**Kick-off: six-axis robot arm for hire**

A rental firm wants 1,500 a year of a six-axis industrial robot arm on a pedestal, with a gripper for steel rings. It hires them to machine shops for weeks at a time. They are moved often, run by strangers and crashed now and then.

**Work**
- Payload 60 kg, centred up to 150 mm ahead of the tool flange and 120 mm beside its axis.
- Reach 2,033 mm from the base axis to the wrist centre, all round the base with no dead angle.
- At least 90°/s on the three main axes and 220°/s on the three wrist axes.
- Repeatability within 0.1 mm.
- First job: toothed rings 400 mm across, 240 mm bore, 44 mm thick, 27 kg, with sixteen 10.5 mm holes on a 290 mm circle. A ring must stay held if the air fails.

**Site**
- Dust and splashed coolant, IP 64.
- The foot stands on floor plates 900 mm square.
- Fork trucks move the unit. Their tines are 150 by 50 mm and spread to 1,100 mm, outside to outside. Arm, pedestal and gripper together weigh 900 kg at most.
- A failed arm is exchanged on site within four hours, and the new one brings the tool back within 1 mm.

**Interfaces**
- Tool flange to ISO 9409-1-100-6-M8.
- The firm's existing 400 V cabinet holds the drives and safety circuit. Its motor cable ends in a size 24 B heavy-duty plug, its data cable in a size 16 A.
- Shop air at 7 bar.

**Cost**
Works cost below €20,000 without the cabinet. The firm keeps its own spares, so each different spare part costs it money too. Processes and suppliers are open.

## Design

**Where the shoulder's 3,000 N m comes from**

The shoulder (A2) at full stretch is the hardest case, so I start there. I split the reach into 350 mm from the base axis to the shoulder, an 850 mm link, and a forearm of 820 mm set off by 145 mm: 350 + 850 + √(820² + 145²) = 2,033 mm. The payload's centre then lies 2.0 m from the shoulder. With estimated masses of 108 kg for the link with its gear parts, 91 kg for the arm and 41 kg for the wrist, the moment is (108 × 0.31 + 91 × 0.9 + 41 × 1.57 + 60 × 2.0) × 9.81, about 3,000 N m.

A spring balancer would allow a smaller motor, but it adds mass and a spare that wears. Without one, a 28 N m servo on a 192.75:1 cycloidal reducer is rated at 3,900 N m on this axis, and the reducer at 4,900 N m. The 36 N m brake holds 36 × 192.75 = 6,900 N m, more than twice the need. I leave the balancer out. The cost aim also settles the sizes: A1, A2 and A3 share one motor, and A1 and A2 share one reducer size.

The base axis (A1) carries no weight in its turning direction. It accelerates about 860 kg m² at full stretch, rotor included, so 6,000 N m of peak torque reaches 128°/s in a third of a second. Its reducer bearings see about 4,000 N m of tilting moment at standstill and are rated for 11,000. The elbow (A3) needs about 1,000 N m and has 1,600 from motor and reducer.

**Iron below the shoulder, aluminium above**

Pedestal, base frame and column are ductile iron; below the shoulder, mass costs no lifting torque. Link, arm housing and wrist castings are aluminium A356. The link casting weighs about 50 kg. In iron with the same walls it would gain some 80 kg, or 300 N m at the shoulder.

The link stands on one side of the column, so the reducer screws stay open to a spanner. It is a closed, cored box with walls of about 13 to 16 mm. A third of the way out, the drive's 8,000 N m peak bends it to less than 10 MPa, so stiffness sets the section. At this volume sand casting with cores suits these shapes. A welded link would need many seams and machining afterwards.

Eighteen M12 screws join link and reducer. At 50 kN each and a friction of 0.1 they carry 8,800 N m, above the peak. Their heads alone would press the aluminium with 450 MPa. A 5 mm steel ring under them brings that to 110 MPa for a lone screw, and to about 130 MPa where two rows stand close.

**More than one turn at the base**

With a fixed stop, dog and stop widths would take away part of the turn. I let a dog under the deck push a trailing lever, which tips onto one of two rubber buffers. That gives ±185°. At the drive's peak the lever's 30 mm pin takes about 19 kN and roughly 500 MPa at its root, so lever and pin are one tempered 42CrMo4 forging. In a full-speed crash the pin bends and the lever is renewed. I chose that because the lever is cheaper than a column or a reducer. Whether the bending pin still stops the arm is open: up to 860 × 2.23² / 2 = 2,100 J must be absorbed. That has to be worked out before release, and the pin or buffers enlarged if they fall short.

The lever stands on a welded connector box behind a steel drum 560 mm across. The drum's 6 mm wall takes the stop's load, and six 12 mm dowels, one in each lug, pass it to the base frame. With only two, the torque alone would put 6,000 N m / 0.52 m = 11.5 kN on each; with the lever's 19 kN side push, the nearer one would take about 20 kN, or 180 MPa in shear. In a crash the lever's pin, with a yield point of 750 MPa and a factor of 1.7 for its round section, gives way only at 750 × 1.7 / 500 = 2.5 times that load. That dowel would then see 450 MPa, which can shear unhardened steel. Lugs and base frame are reamed together, so that all six dowels bear: torque and side push put at most 3.8 + 3.2 = 7 kN on one, or 62 MPa, and about 155 MPa in the crash. The deck with the dog still has two plain 12 mm dowels to the column, 390 mm apart. The torque puts 6,000 N m / 0.39 m = 15.4 kN on each and the side push 9.5 kN at right angles to it, together 18 kN or 160 MPa, and about 400 MPa in the crash. Before release these two must become hardened ones; the model still has the plain ones. A2, A3 and A5 have cast wedges with polyurethane buffers. A4 and A6 are limited by software alone.

**Three motors behind the elbow**

Motors in the wrist would make it simple, but three of them weigh 21 kg. Some 0.9 m further out they would add 180 N m to elbow and shoulder. I put them behind the elbow and run three steel shafts, one inside the other, through the forearm. Toothed belts drive the outer two, and the A6 motor drives the innermost through a coupling. That shaft's whirling speed is an estimated 5,400 rpm against at most 3,150 in use, still to be tested.

In the wrist, mitre gears and a belt under each cover lead to A5 and A6. The offset payload needs 60 × 9.81 × √(0.32² + 0.12²) = 201 N m, plus some 15 N m for the hand, at A4 and A5. They are rated at 270 and 260 N m, with reducers for 410 and 270. A6 needs 71 N m and has 120, with a reducer for 140. The A4 bearings see about 500 N m of tilting moment and are rated for 1,600.

The shafts float in splines, so the wrist comes off as a unit once twelve M6 screws and two air lines are undone. The firm can stock it that way.

**A ring that must not drop**

The gripper is a fork with a 45 mm throat round the ring's 44 mm rim. A guided jaw pushes two 10 mm pins 13 mm into the ring's holes. Friction pads would let go with the air; here a 200 N spring holds the pins in. If the ring hangs on the jaw side, it pushes the jaw back with it and comes to rest on the fork after 1 mm, so the pins stay in. There is no grip sensor, so the controller cannot tell a missed hole, and a ring lifted on missed pins could fall on someone. Before release the air cylinder must get a position switch that allows a lift only with the pins fully in; how its signal passes the turning flange is still to be worked out, and it adds a spare. The model lacks this switch, so a sure hold is still missed.

**Moving and exchanging it**

Two steel tubes beside the column take the tines. At 900 kg each bears 4.4 kN, 196 mm out from its strut's root; the 60 × 50 × 5 mm strut sees about 65 MPa.

The pedestal can stay at the customer's. The arm sits on it with six M20 screws, a round pin and a flat-sided one, 533 mm apart. Their play moves the wrist by about 0.15 mm each way at full reach. Gauge cartridges on A1 to A5 and a pair of setting holes on A6 restore the zeros.

All motor, brake and resolver cables form one set, finished on the bench and changed whole. It lies in a rolling loop in the drum, runs outside the column in conduit, passes through the link and makes a 900 mm loop at the elbow. The inlet's crimped contacts click in while its panel is off. Three air lines follow the arm's back: two for the gripper, one to purge the arm housing against dust.

Sheet parts are laser-cut, then bent, rolled or welded; shafts and hubs are turned. Motors, reducers, bearings, belts and the air cylinder are bought.

**Assembly**

The column gets its reducer and deck, the base frame its drum. They are screwed together from below, so this comes before the pedestal. Then follow the A1 motor, the A2 reducer and motor, the link, the arm with its wrist motors, the A3 motor, the three shafts and the bench-built wrist. Cables, the second guard half, tine tubes and gripper come last.

**Check against the brief**

- Payload: met on torque at every axis. Lifting at full stretch and full speed takes about 5.3 kW at the shoulder, more than the 5 kW motor's rating even before losses, so the heaviest cycle's effective torque must be worked out and tested before release; if it is too high, the cycle needs pauses or A2 a larger motor.
- Reach: met, 2,033 mm. All round: met by drive and stops, ±185°; the air lines' slack over the whole turn is to be tested.
- Speed: met. The slowest main axis makes 102°/s, the slowest wrist axis 245°/s.
- Repeatability 0.1 mm: to be tested.
- Ring held without air: met by shape and spring once the pins are in; missed where they stand beside their holes, as nothing reports it.
- IP 64: to be tested. The board and the inlets' contacts sit in the sealed box; the junction box on the deck has open seams and holds cables but no contacts.
- Floor plate: met on size, about 730 by 750 mm over the foot. With payload, the weight holds only 840 × 9.81 × 0.45 = 3,700 N m against 4,000 at standstill, so the plates must be anchored; the firm has yet to confirm that.
- Tines: met. The openings are 170 by 60 mm, and the tines spread to 1,090 mm.
- Mass: met, 740 kg by budget and about 780 kg by summing the pieces.
- Exchange in four hours: to be tested. Tool within 1 mm: missed with the tolerances as they stand. The link's 850 mm may vary by ±0.8 mm, so two arms can differ by 1.6 mm there alone. The arms need closer tolerances, or their measured lengths in the controller.
- Tool flange, cabinet plug sizes, 400 V and 7 bar: met. The plugs' contact layout is still to be matched to the cabinet.
- Cost: not costed; a priced parts list must be set against the €20,000 before release. Shared motors and the missing balancer serve it. The A1 and A2 reducers differ in ratio, so they are two spares.

One weak spot remains at the flange. I allow the rotary air union only 14 mm; a stock one is thicker and would move the gripper outward. A real union must be chosen and the gripper redrawn to suit. The ring loads A5 with 27 × 9.81 × 0.407 = 108 N m, so there is torque to spare.

design.py (build123d, millimetres) builds the pieces and their assembly, and ends with product, the parts list, where each made piece names the folder of its shop programs. Its other words: bodies: what moves as one, the first standing still; joins: how the copies of a body hold; joints: a tree, each at 0 in the pose drawn; stops: copies that meet at the end of a range; couples: gears, screws, belts and cables; followers: pushed along until they touch; springs: their two ends; order: each copy with the way it comes from, and how far; show: about six seconds of the product at work; stands: false if it is held, hung or bolted down; mounted: what a wall, door or bench holds; pushed: stays until it is moved on; yearly: how many are made in a year; spec: the ratings, loads, sizes and flows of such a product; drives: what moves each axis; tools: tool points with their payload; harnesses: wires and cables with their ends, holds and runs, cut to length; tolerances: datums, sizes and fits that matter, by piece. Part 1 of 5:

FILE: design.py
"""Six-axis industrial arm, 60 kg payload, 2033 mm reach, on its pedestal with a ring gripper."""

import math
from bisect import bisect
from dataclasses import dataclass
from functools import cache
from itertools import accumulate

from build123d import *


# ---------------------------------------------------------------- axes and pose
PEDESTAL_H = 220
SHOULDER_X, SHOULDER_Z = 350, 815
LINK_L = 850
ELBOW_OFFSET = 145
FOREARM_L = 820
HAND_L = 170
POSE = dict(A1=5, A2=-58, A3=106, A4=10, A5=-48, A6=-7)
LIMITS = dict(A1=(-185, 185), A2=(-135, 35), A3=(-120, 158), A4=(-350, 350), A5=(-119, 119), A6=(-350, 350))

COLUMN = Pos(0, 0, PEDESTAL_H)
BASE = COLUMN * Rot(0, 0, -POSE["A1"])
LINK = COLUMN * Pos(SHOULDER_X, 0, SHOULDER_Z) * Rot(0, POSE["A2"], 0)
ARM = LINK * Pos(LINK_L, 0, 0) * Rot(0, POSE["A3"], 0)
WRIST = ARM * Pos(FOREARM_L, 0, ELBOW_OFFSET) * Rot(POSE["A4"], 0, 0)
HAND = WRIST * Rot(0, POSE["A5"], 0)
TOOL = HAND * Rot(POSE["A6"], 0, 0)

# ---------------------------------------------------------------- shop sizes and features that all pieces share
STOCK = 3  # on the machined faces of castings
DRAFT = 1.2
EDGE_BREAK = 0.3  # of the cut edges that a hand or a cable meets; those that the tumbler breaks are drawn square
PLAY = 0.04  # of a pilot or shaft in its bore
TIGHT = 0.02  # of a bearing or pin in its seat
PITCH = {3: 0.5, 4: 0.7, 5: 0.8, 6: 1, 8: 1.25, 10: 1.5, 12: 1.75, 16: 2, 20: 2.5}
FINE = 1.5  # pitch of all plugs
TAP_DRILL = {3: 2.5, 4: 3.3, 5: 4.2, 6: 5, 8: 6.8, 10: 8.5, 12: 10.2, 16: 14, 20: 17.5}
CLEAR = {3: 3.4, 4: 4.5, 5: 5.5, 6: 6.6, 8: 9, 10: 11, 12: 13.5, 16: 17.5, 20: 22, 24: 26}
HEAD = {3: (5.5, 2.5), 4: (7, 3), 5: (8.5, 4), 6: (10, 5), 8: (13, 6), 10: (16, 8), 12: (18, 10), 16: (24, 14), 20: (30, 17)}  # across, key
KEY_W, KEY_L, KEY_SEAT, KEY_WAY = 5, 14, 3, 2.3  # DIN 6885 A 5 x 5 x 14
X, Y, Z = Vector(1, 0, 0), Vector(0, 1, 0), Vector(0, 0, 1)
UP = (Align.CENTER, Align.CENTER, Align.MIN)
DOWN = (Align.CENTER, Align.CENTER, Align.MAX)
CUT, KEEP = Mode.SUBTRACT, Mode.INTERSECT


def facing(way, x=0, y=0, z=0):
    """The plane through a point that looks that way."""
    return Plane((x, y, z), Y if abs(way.X) > 0.9 else X, way)


def behind(plane, depth):
    """The far side of a wall that is so thick."""
    return Plane(plane.origin - plane.z_dir * depth, plane.x_dir, -plane.z_dir)


def polar(r, angle):
    return r * math.cos(math.radians(angle)), r * math.sin(math.radians(angle))


def radial(r, angle, z):
    """The plane that touches a cylinder about z from outside."""
    return Plane((*polar(r, angle), z), Z, (*polar(1, angle), 0))


def circle_of(count, across, start=0):
    return tuple(polar(across / 2, start + 360 * k / count) for k in range(count))


def threes(across, *angles):
    """Three like groups on one circle."""
    return tuple(polar(across / 2, third + a) for third in (0, 120, 240) for a in angles)


def corners(u, v):
    return (u, v), (-u, v), (-u, -v), (u, -v)


def outline(*points):
    """A sketch through the corners (u, v) or (u, v, radius)."""
    with BuildSketch() as s:
        Polygon(*[p[:2] for p in points], align=None)
        for u, v, r in (p for p in points if len(p) == 3):
            fillet(s.vertices().sort_by_distance((u, v, 0))[0], r)
    return s.sketch


def window(u0, u1, v0, v1, r):
    return outline((u0, v0, r), (u1, v0, r), (u1, v1, r), (u0, v1, r))


def turned(*profile, on=Plane.XY):
    """The profile (r, z) revolved about the plane's normal."""
    with BuildPart() as p:
        revolve(Plane.XZ * outline(*profile), Axis.Z)
    return on * p.part


def tube(d, bore, z0, z1, on=Plane.XY):
    return turned((bore / 2, z0), (d / 2, z0), (d / 2, z1), (bore / 2, z1), on=on)


def prism(sketch, on, height, taper=0, both=False):
    with BuildPart() as p:
        extrude(on * sketch, height, taper=taper)
        if both:
            mirror(about=on)
    return p.part


def boss(on, d, length, r=4):
    """A cast boss that ends on the plane."""
    return turned((0, 0), (d / 2, 0, r), (d / 2 + length / 30, -length), (0, -length), on=on)


@dataclass(frozen=True)
class Holes:
    """Like holes in one face. depth: of the thread or the full diameter; sink: a counterbore (across, deep); above: how far it clears over the face; fine: a fine thread's pitch; broken: its mouth lies open, and has a chamfer."""
    on: Plane
    at: tuple
    d: float
    depth: float
    tapped: bool = False
    through: bool = False
    reamed: bool = False
    sink: tuple = (0, 0)
    above: float = 0
    fine: float = 0
    broken: bool = False

    @property
    def pitch(self):
        return self.fine or PITCH[self.d]

    @property
    def drilled(self):
        return self.depth + (3 * self.pitch if self.tapped and not self.through else 0)

    @property
    def core(self):
        if self.tapped:
            return self.d - self.fine if self.fine else TAP_DRILL[self.d]
        return round(self.d) - (0.2 if self.d < 13 else 0.5) if self.reamed else self.d

    def places(self, frame, lift=0):
        """Where the screws' heads bear."""
        return [frame * self.on.location * Pos(u, v, lift - self.sink[1]) for u, v in self.at]

    def threads(self):
        return [dict(male=False, d=self.d, pitch=self.pitch, to=self.on.from_local_coords((u, v, -self.depth)), **{"from": self.on.from_local_coords((u, v, 0))}) for u, v in self.at]


@dataclass(frozen=True)
class Seat:
    """A round machined face with the room above it. bore: what is open in its middle already; fit: its wall centres something, and has a lead-in so far up."""
    on: Plane
    d: float
    height: float
    bore: float = 0
    fit: float = 0


@dataclass(frozen=True)
class Land:
    """A flat machined face: all within the limits (u0, u1, v0, v1) is milled down to the plane."""
    on: Plane
    limits: tuple
    height: float


CENTRE = ((0, 0),)
LEAD = 0.6


def drill(*rows):
    """Cuts the holes in the piece that is being built."""
    for h in rows:
        r, core, rim = h.d / 2, h.core / 2, max(h.sink[0], h.d) / 2
        mouth = [(0, h.above), *([(rim + EDGE_BREAK, 0), (rim, -EDGE_BREAK)] if h.broken else [(rim, h.above)]), *[(rim, -h.sink[1]), (r, -h.sink[1])] * (rim > r)]
        run_out = [(core, -z) for z in sorted({h.depth, h.drilled}) if core < r and not h.through]
        bit = turned(*mouth, (r, -h.depth), *run_out, (0, -h.drilled - (0 if h.through else 0.6 * core)))
        add([h.on.location * Pos(u, v) * bit for u, v in h.at], mode=CUT)


def face_on(piece, plane):
    """The largest face of the piece that lies in the plane."""
    return max((f for f in piece.faces().filter_by(GeomType.PLANE).filter_by(plane) if abs(plane.to_local_coords(f.center()).Z) < 0.01), key=lambda f: f.area)


def break_edges(piece, *planes, where=lambda middle: True):
    """Chamfers the outlines of these machined faces on the piece that is being built."""
    chamfer(list({e: e for plane in planes for e in face_on(piece, plane).outer_wire().edges() if where(e @ 0.5)}), EDGE_BREAK)


def deburr(edges, *rows):
    """Chamfers those of the edges where these holes come out of a curved or drafted skin; they are scraped by hand."""
    def on_rim(h, p):
        return any(abs(math.dist((p.X, p.Y), at) - max(h.sink[0], h.d) / 2) < 0.01 for at in h.at)

    chamfer([e for e in edges if e.geom_type not in (GeomType.LINE, GeomType.CIRCLE) and any(on_rim(h, h.on.to_local_coords(e @ 0.5)) for h in rows)], EDGE_BREAK)


def machine(*faces):
    """Cuts seats and lands on the casting that is being built."""
    for f in faces:
        if isinstance(f, Land):
            extrude(f.on * window(*f.limits, 25), f.height, mode=CUT)
        else:
            add(tube(f.d, 0, 0, f.height, f.on), mode=CUT)
            if f.fit:
                add(turned((0, f.fit - 2 * LEAD), (f.d / 2 - LEAD, f.fit - 2 * LEAD), (f.d / 2 + LEAD, f.fit), (0, f.fit), on=f.on), mode=CUT)


def groove(*grooves):
    """Cuts turned grooves (diameter of the face, of the floor, from, to) in the piece that is being built."""
    for face, floor, z0, z1 in grooves:
        add(tube(*sorted((2 * face - floor, floor), reverse=True), z0, z1), mode=CUT)


def keyway(bore, z0, z1):
    with Locations((0, 0, z0)):
        Box(bore / 2 + KEY_WAY, KEY_W, z1 - z0, align=(Align.MIN, Align.CENTER, Align.MIN), mode=CUT)


def key_at(d, z):
    """The floor of the key's seat in a shaft along z."""
    return Plane((d / 2 - KEY_SEAT, 0, z), Z, X)


def section(x, z0, z1, far, near, n):
    """A cast section across x, parted at y = 0. n: 2 is an ellipse, 6 nearly square."""
    mid, half, edges = (z0 + z1) / 2, (z1 - z0) / 2, []
    for deep in (far, -near):
        lean = math.tan(math.radians(1.5)) * abs(deep)
        turns = [k * math.pi / 400 for k in range(401)]
        rise = [math.sin(t) ** (2 / n) if 0 < k < 400 else 0 for k, t in enumerate(turns)]
        fine = [Vector(x, deep * r, mid + (half - lean * r) * math.copysign(abs(math.cos(t)) ** (2 / n), math.cos(t))) for t, r in zip(turns, rise)]
        run = [0, *accumulate((b - a).length for a, b in zip(fine, fine[1:]))]
        spots = [(bisect(run, s := run[-1] * k / 16) - 1, s) for k in range(1, 16)]
        points = [fine[0], *(fine[i] + (fine[i + 1] - fine[i]) * ((s - run[i]) / (run[i + 1] - run[i])) for i, s in spots), fine[-1]]
        ways = [Vector(0, way * deep, -lean).normalized() * (run[-1] / 16) for way in (1, -1)]
        edges.append(Edge.make_spline(points, ways, parameters=list(range(17)), scale=False))
    return Wire(edges)


# ---------------------------------------------------------------- servo motors, bought; flange on z = 0, shaft along +z
@dataclass(frozen=True)
class Motor:
    side: float
    length: float
    notch: float
    plate: float
    spigot: float
    circle: float
    screw: int
    shaft: float
    shaft_l: float
    stator: float
    rotor: float
    stack: tuple
    brake: tuple
    journal: float
    bearing: float

    @property
    def bolts(self):
        return circle_of(4, self.circle, 45)

    @property
    def bearings(self):
        return -self.plate - 2, self.stack[0] - 16


MAIN = Motor(174, 225, 27, 16, 114.3, 200, 12, 35, 79, 160, 100, (-140, -26), (-190, -160), 40, 80)
SMALL = Motor(108, 178, 21, 11, 95, 115, 8, 16, 40, 94, 54, (-104, -20), (-148, -124), 20, 47)
MOTOR_BACK = 130  # from a main reducer's seat to its motor's flange
MOTOR_SEAL_D, MOTOR_SEAL_Z = 55, (-1, 6)  # lip seal DIN 3760 40x55x7 in a main motor's spigot, which stands in the oil
SOCKET_H, SOCKET_L = 21, 24


def make_motor_housing(m):
    a, b = m.side / 2, m.side / 2 - m.notch
    quarter = [(a, b, 2), (b + 1, b + 1, 6), (b, a, 2)]
    fluted = outline(*[(*tuple(Vector(u, v).rotate(Axis.Z, t))[:2], r) for t in (0, 90, 180, 270) for u, v, r in quarter])
    with BuildPart() as p:
        extrude(window(-a, a, -a, a, 8), -m.plate)
        extrude(fluted, -m.length)
        Cylinder(m.spigot / 2, 6, align=UP)
        add(turned((0, -m.length - 8), (m.journal * 0.7, -m.length - 8, 2), (m.journal * 0.7, -m.length - 2), (m.journal * 1.1, -m.length - 2), (m.journal * 1.1, -m.length), (0, -m.length)))  # shaft cap
        with BuildSketch(Plane.XY.offset(m.brake[0] + 12)):  # seam of the end cover
            Rectangle(m.side + 2, m.side + 2)
            Rectangle(m.side - 2, m.side - 2, mode=CUT)
        extrude(amount=1.5, mode=CUT)
        with BuildSketch(Plane.XY.offset(-m.length)):  # its four sunk screws
            with PolarLocations(m.side * 0.36, 4, 45):
                Circle(m.screw * 0.55)
                Circle(m.screw * 0.45, mode=CUT)
                RegularPolygon(m.screw * 0.25, 6)
        extrude(amount=3, mode=CUT)
        add(tube(m.stator, 0, m.stack[0] - 4, -m.plate - 2), mode=CUT)
        add(tube(m.stator - 16, 0, *m.brake), mode=CUT)
        add(tube(m.bearing, 0, 6 - m.length, 10 - m.plate), mode=CUT)
        add(tube(m.journal + 0.2, 0, -m.plate, 6), mode=CUT)
        if m is MAIN:
            add(tube(MOTOR_SEAL_D, 0, *MOTOR_SEAL_Z), mode=CUT)
        drill(Holes(Plane.XY, m.bolts, CLEAR[m.screw], m.plate, through=True))
    return p.part


def make_ring(d, bore, z0, z1):
    with BuildPart() as p:
        with BuildSketch(Plane.XY.offset(z0)):
            Circle(d / 2)
            Circle(bore / 2, mode=CUT)
        extrude(amount=z1 - z0)
    return p.part


def make_stator(m):
    return make_ring(m.stator, m.rotor + 2, *m.stack)


def make_brake(m):
    return make_ring(m.stator - 16, m.journal + 1, *m.brake)


def make_resolver(m):
    return make_ring(m.bearing, m.journal + 1, 10 - m.length, 26 - m.length)


def make_motor_bearing(m):
    return make_ring(m.bearing, m.journal + 0.06, 0, 12)


def make_motor_seal():
    return make_ring(MOTOR_SEAL_D, MAIN.journal + 0.06, *MOTOR_SEAL_Z)


def make_rotor(m):
    with BuildPart() as p:
        add(turned((0, 9 - m.length), (m.journal / 2, 9 - m.length), (m.journal / 2, 7), (m.shaft / 2, 7), (m.shaft / 2, m.shaft_l - 1), (m.shaft / 2 - 1, m.shaft_l), (0, m.shaft_l)))
        add(tube(m.rotor, 0, *m.stack))
        if m is MAIN:
            extrude(MAIN_KEY * window(-28, 28, -5, 5, 4.5), 8)
            drill(SHAFT_END)
        else:
            extrude(key_at(m.shaft, 23) * window(-14, 14, -KEY_W / 2, KEY_W / 2, 2), KEY_W)
    return p.part


MAIN_KEY = Plane((MAIN.shaft / 2 - 5, 0, 44), Z, X)
SHAFT_END = Holes(Plane.XY.offset(MAIN.shaft_l), CENTRE, 8, 22, tapped=True)


def make_motor_socket():
    """Angled M23 socket that turns on its foot; its mouth looks along +x."""
    with BuildPart() as p:
        Box(26, 26, 4, align=UP)
        Cylinder(11, SOCKET_H, align=UP)
        add(turned((0, -14), (13, -14, 6), (13, SOCKET_L), (0, SOCKET_L), on=facing(X, z=SOCKET_H)))
    return p.part


def sockets(m, place, turn, apart):
    """Power and signal socket of a motor; turn 0 points them toward the flange."""
    return [place * Plane((m.side / 2, v, back - m.length), Z, X).location * Rot(0, 0, turn) for v, back in ((apart / 2, 60), (-apart / 2, 22))]


# ---------------------------------------------------------------- cycloid reducers, bought; the case seats on z = 0, the output looks along +z
@dataclass(frozen=True)
class Reducer:
    flange: float
    body: float
    bore: float
    out: float
    race: float
    back: float
    rim: tuple
    front: float
    face: float
    case_at: tuple
    case_screw: int
    out_at: tuple
    out_screw: int
    posts: tuple
    post: float
    centre: float
    cranks: tuple = ()
    notch: tuple = ()  # angle and level of the mastering notch
    bolted_from: float = None  # the output's screws pass through the carrier from this level
    closed: bool = False  # its back stands in a dry room, and has lip seals on carrier and input
    ring_depth: float = 10  # from its seat to the O-ring round its case

    @property
    def width(self):
        return round((self.front - self.back) / 5.6)

    @property
    def play(self):
        """Of its spigots in their bores."""
        return 0.1 if self.cranks else PLAY

    @property
    def seal(self):
        return round(self.width / 2)

    @property
    def gland(self):
        """The level of the O-ring round its case."""
        return self.ring_depth if self.closed else -self.ring_depth

    @property
    def pin_at(self):
        return (round(2 * math.hypot(*self.case_at[0])) / 2, 0),

    def level(self, k):
        """Where the rear bearing, the two discs and the front bearing begin."""
        return self.back + self.closed * (self.seal + 0.5) + k * (self.width + 0.5)

    def pin_hole(self, seat):
        """For the dowel that clocks the case, and with it the mastering notch."""
        return Holes(seat, self.pin_at, 10, 14, reamed=True)

    def case_holes(self, seat, depth):
        return Holes(seat, self.case_at, self.case_screw, depth, tapped=True)

    def case_screws(self, place):
        head = Pos(0, 0, self.rim[1]) if self.rim[1] else Pos(0, 0, self.rim[0]) * Rot(180, 0, 0)
        return [place * Pos(u, v) * head for u, v in self.case_at]

    def through_screws(self, place):
        return [place * Pos(u, v, self.bolted_from) * Rot(180, 0, 0) for u, v in self.out_at]

    @property
    def out_holes(self):
        return Holes(Plane.XY.offset(self.face), self.out_at, self.out_screw, 2 * self.out_screw - 2, tapped=True)


LARGE = Reducer(325, 284, 270, 250, 230, -24, (0, 30), 108, 118, circle_of(16, 304, 11.25), 12, threes(210, -21, -7, 7, 21) + threes(168, -9, 9), 12, circle_of(3, 140, 60), 56, 40, circle_of(3, 132), (317, 99))
MEDIUM = Reducer(238, 200, 190, 176, 164, -24, (0, 20), 96, 105, circle_of(12, 219, 15), 10, threes(150, -32, -16, 0, 16, 32), 10, circle_of(3, 104, 60), 40, 40, circle_of(3, 100), (340, 80))
HOLLOW = Reducer(170, 140, 130, 120, 110, -15, (-15, 0), 62, 74, circle_of(12, 156), 6, circle_of(8, 88, 22.5), 8, circle_of(8, 88, 22.5), 14, 48, bolted_from=-12, closed=True)
TILT = Reducer(150, 124, 116, 106, 100, -7, (-7, 0), 33, 38, circle_of(10, 137, 18), 6, circle_of(6, 82, 30), 8, circle_of(6, 82, 30), 16, 26, bolted_from=0, closed=True)
ROLL = Reducer(126, 100, 94, 86, 84, -28, (0, 9), 14, 20, circle_of(12, 114, 15), 5, circle_of(12, 76, 15), 6, circle_of(6, 54), 12, 22, ring_depth=17)
RATIO = dict(A1=144, A2=192.75, A3=125.21, A4=69, A5=73, A6=57)  # A1 and A2 differ in their spur stages, which are drawn alike
PINION_D, SPUR_Z, CRANK_D = 32, (-38, -26), 28
O_CORD, O_GROOVE = 3, (4.2, 2.4)  # wide, deep
O_SUNK, MOTOR_O_RING = O_GROOVE[1] - O_CORD / 2, 116
INPUT_SEAL = 12  # its outside over its bore


def o_groove(d, z):
    return d, d - 2 * O_GROOVE[1], z - O_GROOVE[0] / 2, z + O_GROOVE[0] / 2


def case_ring(g):
    return g.body - 2 * O_GROOVE[1]


def face_ring(g):
    """The bore of the O-ring in the output's face."""
    return max(g.out / 2, g.centre + 18)


def make_reducer_case(g):
    with BuildPart() as p:
        add(tube(g.body - g.play, g.bore, g.back, g.front))
        add(tube(g.flange - g.play, g.bore, *g.rim))
        chamfer([end.sort_by(SortBy.RADIUS)[-1] for end in (p.edges().filter_by(GeomType.CIRCLE).group_by(Axis.Z)[k] for k in (0, -1))], 0.5)
        add(tube(g.bore, g.race + 2, g.level(1) - 0.5, g.level(3)))  # pin ring
        groove(o_groove(g.body, g.gland))
        if g.notch:
            add(turned((0, -1.5), (2, 0.5), (0, 0.5), on=radial(g.body / 2, *g.notch)), mode=CUT)
            drill(Holes(Plane.XY.offset(g.rim[1]), g.pin_at, 10.03, g.rim[1], through=True))
        drill(Holes(Plane.XY.offset(g.rim[1]), g.case_at, CLEAR[g.case_screw], g.rim[1] - g.rim[0], through=True))
    return p.part


def make_reducer_carrier(g):
    shoulder, r = g.level(3) + g.width, (g.out - g.play) / 2
    with BuildPart() as p:
        add(tube(g.race, g.centre + 0.1, g.back, g.level(0) + g.width))
        add(turned((g.centre / 2 + 0.05, g.level(3)), (g.race / 2, g.level(3)), (g.race / 2, shoulder), (r, shoulder), (r, g.face - 0.5), (r - 0.5, g.face), (g.centre / 2 + 0.05, g.face)))
        with Locations(*[(u, v, g.back) for u, v in g.posts]):
            Cylinder(g.post / 2, shoulder - g.back, align=UP)
        if g.cranks:
            with Locations(*[(u, v, g.back) for u, v in g.cranks]):
                Cylinder(CRANK_D / 2, shoulder - g.back, align=UP, mode=CUT)
        if g.closed:
            add(tube(g.centre + INPUT_SEAL, 0, g.back, g.back + g.seal), mode=CUT)
        add(tube(face_ring(g) + O_CORD + O_GROOVE[0], face_ring(g) + O_CORD - O_GROOVE[0], g.face - O_GROOVE[1], g.face), mode=CUT)
        if g.bolted_from is None:
            drill(g.out_holes)
        else:
            drill(Holes(facing(-Z, z=g.back), g.out_at, CLEAR[g.out_screw], g.face - g.back, through=True, sink=(14, g.bolted_from - g.back)))
    return p.part


def make_main_bearing(g):
    return make_ring(g.bore - 0.06, g.race, 0.03, g.width - 0.03)


def make_cycloid_disc(g):
    with BuildPart() as p:
        with BuildSketch():
            Circle(g.race / 2)
            Circle(g.centre / 2 + 0.5, mode=CUT)
            with Locations(*g.posts):
                Circle(g.post / 2 + 0.5, mode=CUT)
            if g.cranks:
                with Locations(*g.cranks):
                    Circle(CRANK_D / 2, mode=CUT)
        extrude(amount=g.width)
    return p.part


def make_lip_seal(g):
    return make_ring(g.bore, g.out - g.play + 0.06, g.front - g.seal, g.front)


def make_rear_seal(g):
    return make_ring(g.bore, g.race + 0.06, g.back, g.back + g.seal)


def make_input_seal(g):
    return make_ring(g.centre + INPUT_SEAL, g.centre + 0.06, g.back, g.back + g.seal)


def make_crank(g):
    """Crank shaft with its spur gear."""
    with BuildPart() as p:
        add(tube(2 * g.cranks[0][0] - PINION_D - 1, 0, *SPUR_Z))
        add(tube(CRANK_D, 0, SPUR_Z[1], g.level(3) + g.width))
    return p.part


def make_input_pinion():
    """Comes with the main reducers; z = 0 is the motor's flange."""
    r, end = MAIN.shaft / 2, MOTOR_BACK + SPUR_Z[1]
    with BuildPart() as p:
        add(turned((r, 8), (r + 1, 7), (27, 7), (27, MAIN.shaft_l + 6), (PINION_D / 2, MAIN.shaft_l + 10), (PINION_D / 2, end), (4.5, end), (4.5, MAIN.shaft_l + 1), (r, MAIN.shaft_l + 1)))
        Box(r + 3.3, 10, MAIN.shaft_l, align=(Align.MIN, Align.CENTER, Align.MIN), mode=CUT)
    return p.part


# ---------------------------------------------------------------- standard parts
@cache
def make_cap_screw(d, length):
    across, key = HEAD[d]
    with BuildPart() as p:
        add(turned((0, -length), (d / 2 - 0.5, -length), (d / 2, 0.5 - length), (d / 2, 0), (across / 2, 0), (across / 2, 0.9 * d), (across / 2 - 0.1 * d, d), (0, d)))
        with BuildSketch(Plane.XY.offset(d)):
            RegularPolygon(key / 2, 6, major_radius=False)
        extrude(amount=-0.55 * d, mode=CUT)
    return p.part


@cache
def make_button_screw(d, length):
    across, key = {5: (9.5, 3), 8: (14, 5), 10: (17.5, 6)}[d]
    with BuildPart() as p:
        add(turned((0, -length), (d / 2, -length), (d / 2, 0), (across / 2, 0), (across / 2, 0.1 * d), (0.7 * d, 0.4 * d), (0.4 * d, 0.55 * d), (0, 0.55 * d)))
        with BuildSketch(Plane.XY.offset(0.55 * d)):
            RegularPolygon(key / 2, 6, major_radius=False)
        extrude(amount=-0.4 * d, mode=CUT)
    return p.part


def make_hex_bolt(d, length):
    with BuildPart() as p:
        with BuildSketch():
            RegularPolygon(0.75 * d, 6, major_radius=False)
        extrude(amount=0.625 * d)
        Cylinder(d / 2, length, align=DOWN)
    return p.part


SET_L = 6


def make_set_screw():
    with BuildPart() as p:
        Cylinder(2, SET_L, align=DOWN)
        with BuildSketch():
            RegularPolygon(1, 6, major_radius=False)
        extrude(amount=-2.5, mode=CUT)
    return p.part


def set_screw_at(d, z):
    """A set screw whose tip bears on the key."""
    return key_at(d, z).offset(KEY_W + SET_L).location


def set_screw_hole(hub, bore, z):
    return Holes(facing(X, hub / 2, 0, z), CENTRE, 4, (hub - bore) / 2, tapped=True, through=True)


def make_dowel(d, length):
    with BuildPart() as p:
        Cylinder(d / 2, length, align=UP)
        chamfer(p.edges().filter_by(GeomType.CIRCLE), d / 16)
    return p.part


def make_diamond_pin(d, length, shank):
    """Its head locates along x only."""
    with BuildPart() as p:
        a, b = (d + 2 * TIGHT) / 2, (d - TIGHT) / 2
        add(turned((0, 0), (a - 1, 0), (a, 1), (a, shank), (b, shank), (b, length - 3), (b - 1, length), (0, length)))
        with BuildSketch(Plane.XY.offset(shank)):
            Circle(d)
            add(outline((0.62 * d, 0), (0, 0.4 * d), (-0.62 * d, 0), (0, -0.4 * d)), mode=CUT)
        extrude(amount=length, mode=CUT)
    return p.part


def make_key():
    with BuildPart() as p:
        with BuildSketch():
            SlotOverall(KEY_L, KEY_W)
        extrude(amount=KEY_W)
    return p.part


BEARINGS = {"6002": (15, 32, 9), "6802": (15, 24, 5), "6808": (40, 52, 7), "6811": (55, 72, 9), "3009": (45, 75, 23), "3206": (30, 62, 23.8)}


def make_inner_ring(number):
    bore, d, width = BEARINGS[number]
    return make_ring(bore + 0.32 * (d - bore), bore, 0, width)


def make_outer_ring(number):
    bore, d, width = BEARINGS[number]
    r, land = (bore + 0.32 * (d - bore)) / 2 + 0.03, (d - 0.3 * (d - bore)) / 2
    with BuildPart() as p:
        add(turned((r, 0.3), (land, 0.3), (land, 0), (d / 2, 0), (d / 2, width), (land, width), (land, width - 0.3), (r, width - 0.3)))
    return p.part


def make_o_ring(bore):
    with BuildPart() as p:
        Torus((bore + O_CORD) / 2, O_CORD / 2)
    return p.part


def make_shaft_seal(bore, d, width):
    """Rotary shaft seal, DIN 3760 A; its lip and the oil are at z = 0."""
    r, rim, skin = bore / 2, d / 2 + 0.1, (d - bore) / 7
    with BuildPart() as p:
        add(turned((r + 0.5, 0.5), (r - 0.1, 1), (r + 0.6, width), (rim, width), (rim, 0), (rim - skin, 0), (rim - skin, width - 1.5), (r + 0.6 + skin, width - 1.5), (r + 0.6 + skin, 0.5)))
    return p.part


def make_circlip(floor, t):
    """DIN 471, as it sits in its groove."""
    with BuildPart() as p:
        with BuildSketch():
            Circle(floor * 0.61)
            with Locations((floor * 0.59, 3.5), (floor * 0.59, -3.5)):
                Circle(2.5)
                Circle(1, mode=CUT)
            Circle(floor / 2, mode=CUT)
            Rectangle(floor, 2.4, align=(Align.MIN, Align.CENTER), mode=CUT)
        extrude(amount=t)
    return p.part


def make_screw_plug(d):
    """DIN 908 with a bonded seal."""
    with BuildPart() as p:
        Cylinder(d / 2, 10, align=DOWN)
        Cylinder(d / 2 + 2.5, 3, align=UP)
        with BuildSketch(Plane.XY.offset(3)):
            RegularPolygon(4, 6, major_radius=False)
        extrude(amount=-7, mode=CUT)
    return p.part


def plug_hole(on, depth, d=16):
    return Holes(on, CENTRE, d, depth, tapped=True, through=True, sink=(d + 8, 0), above=12, fine=FINE)


def make_taper_plug():
    """DIN 906 M16x1.5, flush; its taper is drawn straight"""
    with BuildPart() as p:
        Cylinder(8, 8, align=DOWN)
        with BuildSketch():
            RegularPolygon(4, 6, major_radius=False)
        extrude(amount=-4, mode=CUT)
    return p.part


def oil_hole(on, depth):
    """The way to an oil room, and the thread of its taper plug."""
    return Holes(on, CENTRE, 16 - FINE, depth), Holes(on, CENTRE, 16, 14, tapped=True, fine=FINE)


def stud_hole(on, above=8, depth=12):
    return Holes(on, CENTRE, 8, depth, tapped=True, sink=(24, 0), above=above)


GAUGE_L, GAUGE_GAP = 38, 3


def make_gauge_cartridge():
    """Mastering gauge under its cap: the probe presses its pin into a notch on the other link."""
    with BuildPart() as p:
        add(turned((0, GAUGE_GAP - GAUGE_L), (2, GAUGE_GAP + 2 - GAUGE_L), (2, -9), (4, -9), (4, 0), (5, 0), (5, 6), (7, 6), (7, 22, 2), (0, 22)))
        with BuildSketch():
            RegularPolygon(6.5, 6, major_radius=False)
        extrude(amount=5)
    return p.part


def gauge_notch(on, **more):
    """The cone that a gauge's pin drops into."""
    return Holes(on, CENTRE, 4, 0.2, **more)


BUFFER_D, BUFFER_H = 40, 40


@dataclass(frozen=True)
class Stop:
    """A cast wedge with a buffer on each flank, which a horn of the link meets squarely one degree past the range. half: the angle from its middle to a buffer's face."""
    seat: Plane
    r: float
    angle: float
    half: float
    level: float

    @property
    def frame(self):
        return self.seat.location * Rot(0, 0, self.angle)

    @property
    def top(self):
        """The middle of the wedge's end face."""
        return (self.frame * Pos(self.r, 0, self.level + BUFFER_D / 2)).position

    @property
    def holes(self):
        flanks = [Rot(0, 0, side * self.half) * Pos(self.r, -side * BUFFER_H, self.level) * Rot(side * (DRAFT - 90), 0, 0) for side in (1, -1)]
        return [Holes(Plane(self.frame * flank), CENTRE, 10, 17, tapped=True) for flank in flanks]

    def wedge(self, root, inner, outer):
        """From the level of its root to the buffers' far edge."""
        back = BUFFER_H - (self.level - root) * math.tan(math.radians(DRAFT))
        wide = lambda u: u * math.tan(math.radians(self.half)) - back / math.cos(math.radians(self.half))
        plan = outline((inner, -wide(inner), 5), (outer, -wide(outer), 5), (outer, wide(outer), 5), (inner, wide(inner), 5))
        return prism(plan, Plane(self.frame).offset(root), self.level + BUFFER_D / 2 - root, DRAFT)


def make_buffer(d, height, stud, stud_l):
    with BuildPart() as p:
        add(turned((0, -stud_l), (stud / 2, -stud_l), (stud / 2, 0), (d / 2, 0), (d / 2, height, 1), (0, height)))
    return p.part


HOSE_D, LOOP_D, SLEEVE_D, CLAMP_H = 39, 54, 50, 35


def barbs(hole, length):
    """Ribs that grip in a hole as cast."""
    return [point for z in range(-length, 0, 7) for point in ((hole / 2, z), (hole * 0.525, z + 6))] + [(hole / 2, 0)]


def make_hose_sleeve():
    """Split rubber sleeve that holds the conduit in a wall; its collar lies on z = 0."""
    with BuildPart() as p:
        add(turned((HOSE_D / 2, -14, 2), *barbs(SLEEVE_D, 14), (28, 0), (28, 12, 3), (HOSE_D / 2, 12, 3)))
    return p.part


def make_grommet(hole, bore, length):
    with BuildPart() as p:
        add(turned((bore / 2, -length, 3), *barbs(hole, length), (bore / 2, 0, 3)))
    return p.part


ROLLER_D, ROLLER_CORE, ROLLER_H, ROLLER_THROW = 60, 30, 19, 5  # 60 is the least for the back of an AT5 belt; the throw takes up 6 mm of its length


def make_roller_core():
    """The eccentric of a belt's tension roller, about its screw, in the middle of its travel."""
    with BuildPart() as p:
        with BuildSketch():
            with Locations((ROLLER_THROW, 0)):
                Circle(ROLLER_CORE / 2)
            Circle(CLEAR[8] / 2, mode=CUT)
        extrude(amount=ROLLER_H)
        drill(Holes(Plane.XY.offset(ROLLER_H), ((3 * ROLLER_THROW, 0),), 4, 6))  # for the pin spanner
    return p.part


def make_hose_clamp(bore):
    """Hinged conduit holder on an M8 stud; the conduit runs along x."""
    with BuildPart() as p:
        Cylinder(4, 10, align=DOWN)
        Cylinder(10, 8, align=UP)
        add(tube(bore + 10, bore, -11, 11, facing(X, z=CLAMP_H)))
    return p.part


TIE_H = 24


def make_tie_mount():
    with BuildPart() as p:
        Cylinder(4, 10, align=DOWN)
        Cylinder(10, TIE_H, align=UP)
        with Locations((0, 0, TIE_H - 4)):
            Box(9, 22, 3, mode=CUT)
    return p.part


LINE_D, LINE_PITCH, LINE_H = 14, 22, 24
LINE_YS = [k * LINE_PITCH for k in (3, 2, 1)]
LINE_FITTING, TOOL_FITTING = (20, LINE_H), (12, 12)  # across, height of the mouth


def make_air_fitting(d, height):
    """Push-in elbow whose mouth looks along +x; its pipe thread is drawn as M8"""
    mouth = facing(X, z=height)
    with BuildPart() as p:
        Cylinder(4, 8, align=DOWN)
        with BuildSketch():
            RegularPolygon(5, 6, major_radius=False)
        extrude(amount=height)
        add(turned((0, -8), (d / 2, -8, 3), (d / 2, height + 6), (0, height + 6), on=mouth))
        add([tube(4, 0, -8, height), tube(5, 0, -3, height + 6, mouth)], mode=CUT)
    return p.part


def make_line_guide():
    """Clamp for three supply lines beside an M8 stud; they run along x."""
    with BuildPart() as p:
        Cylinder(4, 10, align=DOWN)
        Cylinder(10, 14, align=UP)
        with BuildSketch(facing(X, z=LINE_H)):
            add(window(-12, 3 * LINE_PITCH + 13, -12, 12, 6))
            with Locations(*[(y, 0) for y in LINE_YS]):
                Circle(LINE_D / 2, mode=CUT)
        extrude(amount=11, both=True)
    return p.part


# ---------------------------------------------------------------- pedestal and base frame; z = 0 is the mounting face
FOOT_H, LOBE_R, WAIST_R = 45, 348, 290
FOOT_CIRCLE = 616
DECK_Z = 505  # the column's underside and the A1 reducer's seat
BASE_TOP = DECK_Z - LARGE.face
WEB, PILOT = 32, 4  # under the output screws of the main reducers; depth of their pilots
FOOT_BOLTS, FOOT_PINS = threes(FOOT_CIRCLE, -9, 9), circle_of(3, FOOT_CIRCLE)[1:]
FOOT_PIN_SHANK, EAR_H = 22, 28


def foot_outline(inset=0):
    return outline(*[(*polar(r - inset, third + a), edge - inset) for third in (0, 120, 240) for r, a, edge in ((LOBE_R, -15, 50), (LOBE_R, 15, 50), (WAIST_R, 60, 280))])


PEDESTAL_FACES = [Land(Plane.XY, (-320, 360, -360, 360), STOCK), Land(facing(-Z, z=-PEDESTAL_H), (-400, 370, -400, 400), STOCK)]
ANCHOR_HOLES = Holes(facing(Z, z=EAR_H - PEDESTAL_H), threes(690, 50, 70), CLEAR[24], EAR_H, through=True, sink=(46, 2), broken=True)
ANCHOR_MOUTHS = Holes(ANCHOR_HOLES.on.offset(-ANCHOR_HOLES.sink[1]), ANCHOR_HOLES.at, ANCHOR_HOLES.d, 1, through=True, broken=True)
PEDESTAL_HOLES = [Holes(Plane.XY, FOOT_BOLTS, 20, 28, tapped=True, through=True), Holes(Plane.XY, FOOT_PINS, 20, 28, through=True, reamed=True), ANCHOR_HOLES]


def pedestal_room():
    with BuildPart() as p:
        extrude(Plane.XY.offset(-PEDESTAL_H - 40) * foot_outline(7), PEDESTAL_H + 12, taper=DRAFT)
        fillet(p.edges().group_by(Axis.Z)[-1], 6)
        Cylinder(230, 2 * 40)
    return p.part


def pedestal_skin():
    floor = Plane.XY.offset(-PEDESTAL_H - STOCK)
    with BuildPart() as p:
        extrude(floor * foot_outline(-5), PEDESTAL_H + 2 * STOCK, taper=DRAFT)
        for turn in (60, 180, 300):  # anchor ears
            extrude(floor * (Rot(0, 0, turn) * outline((230, -150), (385, -95, 30), (385, 95, 30), (230, 150))), EAR_H + STOCK, taper=3)
    return p.part


def make_pedestal():
    with BuildPart() as p:
        add(pedestal_skin())
        add(pedestal_room(), mode=CUT)
        machine(*PEDESTAL_FACES)
        break_edges(p.part, *[f.on for f in PEDESTAL_FACES])
        drill(*PEDESTAL_HOLES, ANCHOR_MOUTHS)
    return p.part


BASE_WEB = facing(-Z, z=BASE_TOP - WEB)
BASE_FACES = [Land(facing(-Z), (-320, 360, -360, 360), STOCK), Seat(BASE_WEB, 234, 12, 130),
              Seat(facing(Z, z=BASE_TOP + PILOT), 290, STOCK, 200), Seat(facing(Z, z=BASE_TOP), LARGE.out, PILOT + STOCK, 90, PILOT)]
BASE_BOLTS = Holes(facing(Z, z=FOOT_H), FOOT_BOLTS, CLEAR[20], FOOT_H, through=True, sink=(33, 21), broken=True)
BASE_OUTPUT = Holes(BASE_WEB, LARGE.out_at, CLEAR[12], WEB, through=True)
DRAIN_AT, DRAIN_R = 60, 40  # between two groups of output screws, behind the guard
DRAIN_WAY, BASE_DRAIN = oil_hole(radial(137, DRAIN_AT, BASE_TOP - 18), 102)
DRAIN_WAYS = [DRAIN_WAY, Holes(facing(Z, z=BASE_TOP - 6), (polar(DRAIN_R, DRAIN_AT),), 10, 11)]
DRUM_CIRCLE, DRUM_PIN_TURN = 520, 5
DRUM_BOLTS = Holes(facing(Z, z=FOOT_H), circle_of(6, DRUM_CIRCLE, 30), 8, 16, tapped=True)
DRUM_PINS = Holes(DRUM_BOLTS.on, circle_of(6, DRUM_CIRCLE, 30 + DRUM_PIN_TURN), 12, 18, reamed=True)  # they keep the A1 zero and take the stop's shear
DRUM_CORES = Holes(DRUM_BOLTS.on, DRUM_BOLTS.at, TAP_DRILL[8], FOOT_H, through=True)
LOOP_R, LOOP_AT = 238, 125  # the harness's rolling loop in the drum
BASE_CLAMP = stud_hole(facing(Z, *polar(LOOP_R, LOOP_AT), FOOT_H - 2))
BASE_HOLES = [BASE_BOLTS, BASE_OUTPUT, *DRAIN_WAYS, BASE_DRAIN, DRUM_CORES, DRUM_BOLTS, DRUM_PINS, BASE_CLAMP, Holes(facing(-Z), FOOT_PINS, 20.03, 24, reamed=True)]


def base_room():
    web = BASE_TOP - WEB - STOCK
    return turned((0, -40), (180, -40), (182, -STOCK), (121, 290, 200), (119, web, 8), (70, web), (64, web + 3), (0, web + 3))


def base_skin():
    top = BASE_TOP + PILOT + STOCK
    with BuildPart() as p:
        extrude(Plane.XY.offset(-STOCK) * foot_outline(), FOOT_H + STOCK, taper=DRAFT)
        add(turned((0, 20), (215, 20), (215, FOOT_H - 2), (190, FOOT_H + 4, 14), (139, 290, 200), (136, top), (0, top)))
        add(turned((0, BASE_TOP - 6), (50, BASE_TOP - 6, 4), (52, top), (0, top)), mode=CUT)  # oil sump
    return p.part


def make_base_frame():
    with BuildPart() as p:
        add(base_skin())
        add(base_room(), mode=CUT)
        machine(*BASE_FACES)
        break_edges(p.part, BASE_FACES[0].on, BASE_FACES[2].on)
        drill(*BASE_HOLES)
    return p.part


# ---------------------------------------------------------------- rotating column
COLUMN_WALL, HEAD_R, HEAD_HALF, COLUMN_BACK = 12, 172, 90, -228
COLUMN_ROWS = [(480, 251, 400), (590, 246, 340), (700, 232, 255), (810, 207, 205), (920, 181, 200), (1030, 160, 200)]  # height, radius, where the side has run into the head
A1_SEAT = facing(-Z, z=DECK_Z)
A2_SEAT = facing(-Y, SHOULDER_X, -97, SHOULDER_Z)
A1_MOTOR_TURN = 20
A1_PAD = behind(A1_SEAT, MOTOR_BACK).rotated((0, 0, A1_MOTOR_TURN))
A2_PAD = behind(A2_SEAT, MOTOR_BACK)
PAD_T, WELL_D = 24, 280
FORK_X, FORK_FACE, FORK_BOLT_Z = 20, 262, 650
FORK_BOLTS = corners(60, 32)
FORK_PADS = [facing(side * Y, FORK_X, side * FORK_FACE, FORK_BOLT_Z) for side in (-1, 1)]
A2_STOP = Stop(A2_SEAT, 186, -45, 21, 45)  # 43 kN at the drive's peak, 670 J in a crash
DECK_BOLTS, DECK_PINS = circle_of(8, 390, 22.5), circle_of(2, 390, 90)
COLUMN_WINDOW = outline((0, 530), (80, 533, 20), (80, 583, 20), (0, 586), (-80, 583, 20), (-80, 533, 20))  # for the A1 and A2 cables
A2_CABLE_HOLE = Holes(facing(Y, 150, 215, 660), CENTRE, 44, 105, through=True)
COLUMN_EARTH = Holes(Plane(A1_PAD.location * Pos(0, -106)), CENTRE, 5, 10, tapped=True)
A2_GROMMET, GROMMET_L = A2_CABLE_HOLE.on.offset(-30), 42
COLUMN_PLUGS = [plug_hole(Plane(pad.location * Pos(0, 104)), PAD_T + 6) for pad in (A1_PAD, A2_PAD)]


def motor_holes(pad):
    return Holes(pad, MAIN.bolts, MAIN.screw, PAD_T + 4, tapped=True, through=True)


def motor_seats(pad, d=250):
    """The spigot's bore runs through the wall, so that it is cut in line with the reducer's"""
    return [Seat(pad, d, STOCK, MAIN.spigot - 8), Seat(pad.offset(-PAD_T), MAIN.spigot, PAD_T, MAIN.spigot - 8, PAD_T - O_GROOVE[1])]


def motor_groove(pad):
    """For the O-ring round a main motor's spigot."""
    return Seat(pad.offset(-O_GROOVE[1]), MAIN.spigot + 2 * O_GROOVE[0], O_GROOVE[1], MAIN.spigot - 8)


COLUMN_FACES = [Land(A1_SEAT, (-250, 250, -270, 270), 6), Seat(A1_SEAT.offset(-26), LARGE.body, 26, LARGE.body - 8, 26), *motor_seats(A1_PAD),
                Seat(A2_SEAT, 332, 12, LARGE.body - 8), Seat(A2_SEAT.offset(-26), LARGE.body, 26, LARGE.body - 8, 26), *motor_seats(A2_PAD), motor_groove(A1_PAD), motor_groove(A2_PAD)]
FORK_HOLES = [Holes(pad, FORK_BOLTS, 16, 26, tapped=True, sink=(48, 0), above=STOCK) for pad in FORK_PADS]
RELIEFS = [Holes(pad, MAIN.bolts, 22, 4) for pad in (A1_PAD, A2_PAD)]
COLUMN_TOOLING = [Holes(pad, at, 8.5, 85, through=True) for pad, at in zip(FORK_PADS, (FORK_BOLTS[:2], FORK_BOLTS[2:]))]
COLUMN_PINS = [Holes(A1_SEAT, DECK_PINS, 12, 22, through=True, reamed=True), LARGE.pin_hole(A1_SEAT), LARGE.pin_hole(A2_SEAT)]
COLUMN_HOLES = [LARGE.case_holes(A1_SEAT, 23), LARGE.case_holes(A2_SEAT, 23), motor_holes(A1_PAD), motor_holes(A2_PAD), *RELIEFS, *COLUMN_TOOLING, *FORK_HOLES, *A2_STOP.holes, A2_CABLE_HOLE, *COLUMN_PLUGS, COLUMN_EARTH,
                *COLUMN_PINS, Holes(A1_SEAT, DECK_BOLTS, 8, 22, tapped=True, through=True)]


def column_body(wall=0):
    """A round tower that narrows into the A2 head, under a sloping back."""
    half, wires = HEAD_HALF - wall, []
    for z, r, blend in COLUMN_ROWS:
        r -= wall
        side = [(*polar(r, a), z) for a in (160, 140, 120, 100, 80)] + [(0.52 * blend, 0.55 * r + 0.45 * half, z), (0.85 * blend, half + 7, z)]
        side += [(blend + (600 - blend) * k, half, z) for k in (0.08, 0.25, 0.6, 1)]
        points = [(x, -y, z) for x, y, z in reversed(side)] + [(-r, 0, z)] + side
        steps = [110, 95, 55, 60, 90, 100, 75, 75, 75, 75, 75]
        steps = [130, *steps[1:], *reversed(steps[1:]), 130]
        wires.append(Wire([Edge.make_spline([Vector(p) for p in points], parameters=[0, *accumulate(steps)]), Edge.make_line(points[-1], points[0])]))
    top, front, low = SHOULDER_Z + HEAD_R, SHOULDER_X + HEAD_R, DECK_Z - 5.9
    with BuildSketch() as profile:
        add(outline((COLUMN_BACK, low), (212, low), (front, 729, HEAD_R - 2), (front, top, HEAD_R - 2), (243, top, 300), (COLUMN_BACK, 607)))
        if wall:
            offset(amount=-wall)
            split(bisect_by=Plane((0, DECK_Z + 22, 0), z_dir=Y))
    with BuildPart() as p:
        add(Solid.make_loft(wires))
        add(prism(profile.sketch, Plane.XZ, 270, 0 if wall else 1.02, both=True), mode=KEEP)
        if not wall:
            fillet([e for e in p.edges() if e.bounding_box().min.Z > DECK_Z + 60 and abs((e @ 0.5).Y) > 60], 14)
    return p.part


def oil_room(seat, g, belly):
    """The cored room between a main reducer and its motor."""
    r, floor, neck = g.body / 2 - STOCK, PAD_T - MOTOR_BACK, MAIN.spigot / 2 - STOCK
    return turned((0, 12), (r, 12), (r, -36, 5), (belly, -42, 5), (belly - 2, floor, 8), (neck, floor), (neck, -MOTOR_BACK - STOCK - 1), (0, -MOTOR_BACK - STOCK - 1), on=seat)


@cache
def column_skin():
    with BuildPart() as p:
        add(column_body())
        add(boss(A2_SEAT.offset(STOCK), 330, 30, 2))
        add(A2_STOP.wedge(A2_SEAT.origin.Y, 164, 216))
        add(prism(outline((145, -80, 5), (219, -43, 8), (219, 43, 8), (145, 80, 5)), Plane(A2_STOP.frame).offset(A2_SEAT.origin.Y), 72, DRAFT, both=True))  # the wedge's root
        for pad in FORK_PADS:
            add([boss(Plane(pad.location * Pos(u, v, STOCK)), 42, 80, 2) for u, v in FORK_BOLTS])
        add(turned((0, STOCK), (146, STOCK, 12), (152, 120), (0, 120), on=A2_PAD), mode=CUT)  # the A2 motor's recess
    return p.part


@cache
def column_rooms():
    pad = MOTOR_BACK + STOCK
    with BuildPart() as p:
        add(column_body(COLUMN_WALL))
        add(tube(WELL_D, 0, DECK_Z + pad - 10, 950))
        add(prism(COLUMN_WINDOW, facing(X, COLUMN_BACK - 30), 65) & between(COLUMN_BACK - 20, 0, 80, Plane.XY.offset(DECK_Z)))
        add(turned((0, 0), (170, 0), (168, -42, 10), (154, -56, 10), (138, -pad, 10), (0, -pad), on=A1_SEAT), mode=CUT)  # bell under the A1 motor
        add(tube(2 * HEAD_R - 10, 0, -220, 0, A2_SEAT), mode=CUT)
        add([boss(behind(Plane(pad.location * Pos(u, v)), 44), 40, 30, 10) for pad in FORK_PADS for u, v in FORK_BOLTS], mode=CUT)
    return [p.part, oil_room(A1_SEAT, LARGE, 130), oil_room(A2_SEAT, LARGE, 152)]


def make_column():
    with BuildPart() as p:
        add(column_skin())
        for room in column_rooms():
            add(room, mode=CUT)
        machine(*COLUMN_FACES)
        drill(*COLUMN_HOLES)
    return p.part


# ---------------------------------------------------------------- link arm; x runs from A2 to A3
LINK_PART, LINK_INNER, LINK_WALL = -231, -165, 13
LINK_HALF = (141, 93)  # of the beam, at A2 and at A3
A2_OUT = facing(-Y, 0, A2_SEAT.origin.Y, 0)
A3_OUT = facing(-Y, LINK_L, -110, 0)
HUBS = [(A2_OUT, LARGE, 165, 128, 147, -142), (A3_OUT, MEDIUM, 138, 114, 125, -98)]  # seat, reducer, radius of hub, pocket and skirt's inside, y of the rim
CROWN = [(-200, -280), (300, -405, 900), (620, -405, 900), (1020, -295)]
CROWN_EDGE_R = 19
LINK_PADS = [Plane((205, -385, 0), Z, Vector(0, -1, 0).rotate(Axis.Z, -13)), Plane((630, -399, 0), Z, Vector(0, -1, 0).rotate(Axis.Z, 8))]
LINK_PORTS = [facing(-X, 122, -312), facing(X, LINK_L - 108, -322)]
RIDGES = [(186, 12, 158), (158, 164, 196)]  # the stop ridge on each rim: radius, from, to
HORNS = [(206, -128, 166), (184, -101, 130)]  # where a ridge meets the buffers it stands out further: radius, y of the tip, radius inside
CLAMP_RING_T, CLAMP_RING_RIM = 5, 11
LINK_EARTH = Holes(facing(Y, 470, LINK_INNER), CENTRE, 5, 8, tapped=True)
LINK_EARTH_WAY = Holes(facing(Y, 400, LINK_INNER), CENTRE, 14, LINK_WALL, through=True)


def link_web(seat, g):
    return seat.offset(g.face + WEB)


LINK_FACES = [f for seat, g, *_ in HUBS for f in (Seat(behind(seat, -g.face), g.out, PILOT, g.out / 2 - 30, PILOT), Seat(link_web(seat, g), round(2 * math.hypot(*g.out_at[0])) + 24, 8, 0))]
LINK_BOLTS = [Holes(link_web(seat, g), g.out_at, CLEAR[g.out_screw], WEB, through=True) for seat, g, *_ in HUBS]
LINK_PLUGS = [Holes(link_web(seat, g), CENTRE, 16, WEB - 5, tapped=True, through=True, fine=FINE) for seat, g, *_ in HUBS]
LINK_GAUGES = [Plane(seat.location * radial(g.body / 2 + GAUGE_L, g.notch[0] - 90, g.notch[1]).location) for seat, g, *_ in HUBS]  # in the notches at A2 -90 and A3 +90
LINK_HOLES = [*LINK_BOLTS, *LINK_PLUGS, *[Holes(on, CENTRE, 8, wall, tapped=True, through=True) for on, wall in zip(LINK_GAUGES, (35, 16))],
              *[Holes(pad, ((-15, 0), (15, 0)), 8, 8, tapped=True, broken=True) for pad in LINK_PADS], LINK_EARTH, LINK_EARTH_WAY]


def link_outline():
    with BuildSketch() as s:
        for seat, _, r, *_ in HUBS:
            with Locations((seat.origin.X, 0)):
                Circle(r)
        Polygon((0, -LINK_HALF[0]), (LINK_L, -LINK_HALF[1]), (LINK_L, LINK_HALF[1]), (0, LINK_HALF[0]), align=None)
        fillet([v for v in s.vertices() if abs(v.Y) > 50], 180)
    return s.sketch


def under_crown(wall=0):
    return prism(outline(*[(x, y + wall, *r) for x, y, *r in CROWN], (CROWN[-1][0], 0), (CROWN[0][0], 0)), Plane.XY, 200, both=True)

def stop_ridges():
    ridges = []
    for (seat, _, r, _, _, rim), (tip, start, end), (horn, edge, inside) in zip(HUBS, RIDGES, HORNS):
        root, top = rim - LINK_INNER + 2, rim - edge
        ends = [((r - 8, face), (horn, face, 3), (horn, face + way * 8, 10), (inside + 8, face + way * 21, 3), (r - 8, face + way * 22)) for face, way in ((start, 1), (end, -1))]
        with BuildPart() as p:
            if end - start > 64:
                revolve(Plane.XZ.rotated((0, 0, start + 4)) * outline((r - 8, 0), (tip, 0, 3), (tip, 21, 6), (r - 8, 21)), Axis.Z, end - start - 8)
            else:
                ends = [((r - 8, start), (horn, start, 3), (horn, end, 3), (r - 8, end))]
            for plan in ends:
                extrude(Plane.XY.offset(root) * outline(*[(*polar(*c[:2]), *c[2:]) for c in plan]), root - top, dir=-Z, taper=DRAFT)
            add(turned((0, top), (inside + 1, top), (inside, 0), (0, 0)), mode=CUT)
        ridges.append(facing(-Y, seat.origin.X, rim).location * p.part)
    return ridges


@cache
def link_skin():
    with BuildPart() as outer:
        extrude(facing(-Y, y=LINK_PART) * link_outline(), 190, taper=DRAFT)
        add(under_crown(), mode=KEEP)
        fillet([e for e in outer.edges() if e.bounding_box().max.Y < LINK_PART - 1 and e.geom_type != GeomType.LINE], CROWN_EDGE_R)
    with BuildPart() as p:
        extrude(facing(Y, y=LINK_PART) * link_outline(), LINK_INNER - LINK_PART, taper=DRAFT)
        fillet(p.edges().group_by(Axis.Y)[-1], 30)
        add(outer.part)
        for seat, g, r, pocket, skirt, rim in HUBS:
            edge, floor = seat.origin.Y - rim, g.face + WEB + STOCK
            add(turned((0, edge), (r - 4, edge), (r - 0.4, g.face + WEB / 2), (0, g.face + WEB / 2), on=seat))
            add(turned((0, edge), (skirt + 1, edge), (skirt - 2, g.face - PILOT, 5), (g.out / 4 - 8, g.face - PILOT), (g.out / 4 - 12, g.face + 5), (0, g.face + 5), on=seat), mode=CUT)
            add(turned((0, floor), (pocket - 2, floor, 6), (pocket + 2, floor + 170), (0, floor + 170), on=seat), mode=CUT)
        lug = outline(*[(*polar(r, LARGE.notch[0] - 90 + a), *edge) for r, a, *edge in ((150, -14), (180.5, -5, 3), (180.5, 5, 3), (150, 14))])
        add(prism(lug, facing(-Y, y=LINK_PART), 48, DRAFT, both=True) - prism(lug, facing(-Y, y=LINK_PART - 15), 40))
        for pad in LINK_PADS:
            extrude(pad.offset(-8) * window(-38, 38, -22, 22, 14), 8, taper=18)
    return p.part


def link_ports():
    """The bosses in the pockets' walls that take the hose sleeves."""
    return [tube(64, SLEEVE_D, -14, 0, port) for port in LINK_PORTS]


@cache
def link_room():
    with BuildPart() as p:
        with BuildSketch(facing(-Y, y=LINK_INNER - LINK_WALL)) as s:
            a, b = (h - LINK_WALL - 3 for h in LINK_HALF)
            Polygon((0, -a), (LINK_L, -b), (LINK_L, b), (0, a), align=None)
            for seat, _, r, *_ in HUBS:
                with Locations((seat.origin.X, 0)):
                    Circle(r - 2, mode=CUT)
            fillet(s.vertices(), 22)
        extrude(amount=260)
        add(under_crown(LINK_WALL), mode=KEEP)
        fillet(p.edges().group_by(Axis.Y)[-1], 16)
        fillet([e for e in p.edges() if e.bounding_box().max.Y < LINK_PART and not (e.geom_type == GeomType.LINE and abs(e.center().Z) < 1)], CROWN_EDGE_R - LINK_WALL)  # the wall keeps its thickness round the crown's edge
        add([tube(SLEEVE_D, 0, -60, 20, port) for port in LINK_PORTS])
    return p.part


def make_link_arm():
    with BuildPart() as p:
        add(link_skin())
        add(stop_ridges() + link_ports())
        add(link_room(), mode=CUT)
        machine(*LINK_FACES)
        drill(*LINK_HOLES)
    return p.part


def make_clamp_ring(g):
    """Spreads the preload of the output screws on the cast aluminium: 110 MPa at 50 kN a screw."""
    radii = [round(math.hypot(*at)) for at in g.out_at]
    with BuildPart() as p:
        with BuildSketch():
            Circle(max(radii) + CLAMP_RING_RIM)
            Circle(min(radii) - CLAMP_RING_RIM, mode=CUT)
            with Locations(*g.out_at):
                Circle(g.out_screw / 2 + 0.5, mode=CUT)
        extrude(amount=CLAMP_RING_T)
    return p.part


# ---------------------------------------------------------------- arm housing; A3 at the origin, x along the forearm
ARM_WALL, ARM_BACK, ARM_NOSE, NOSE_D = 11, -232, 435, 204
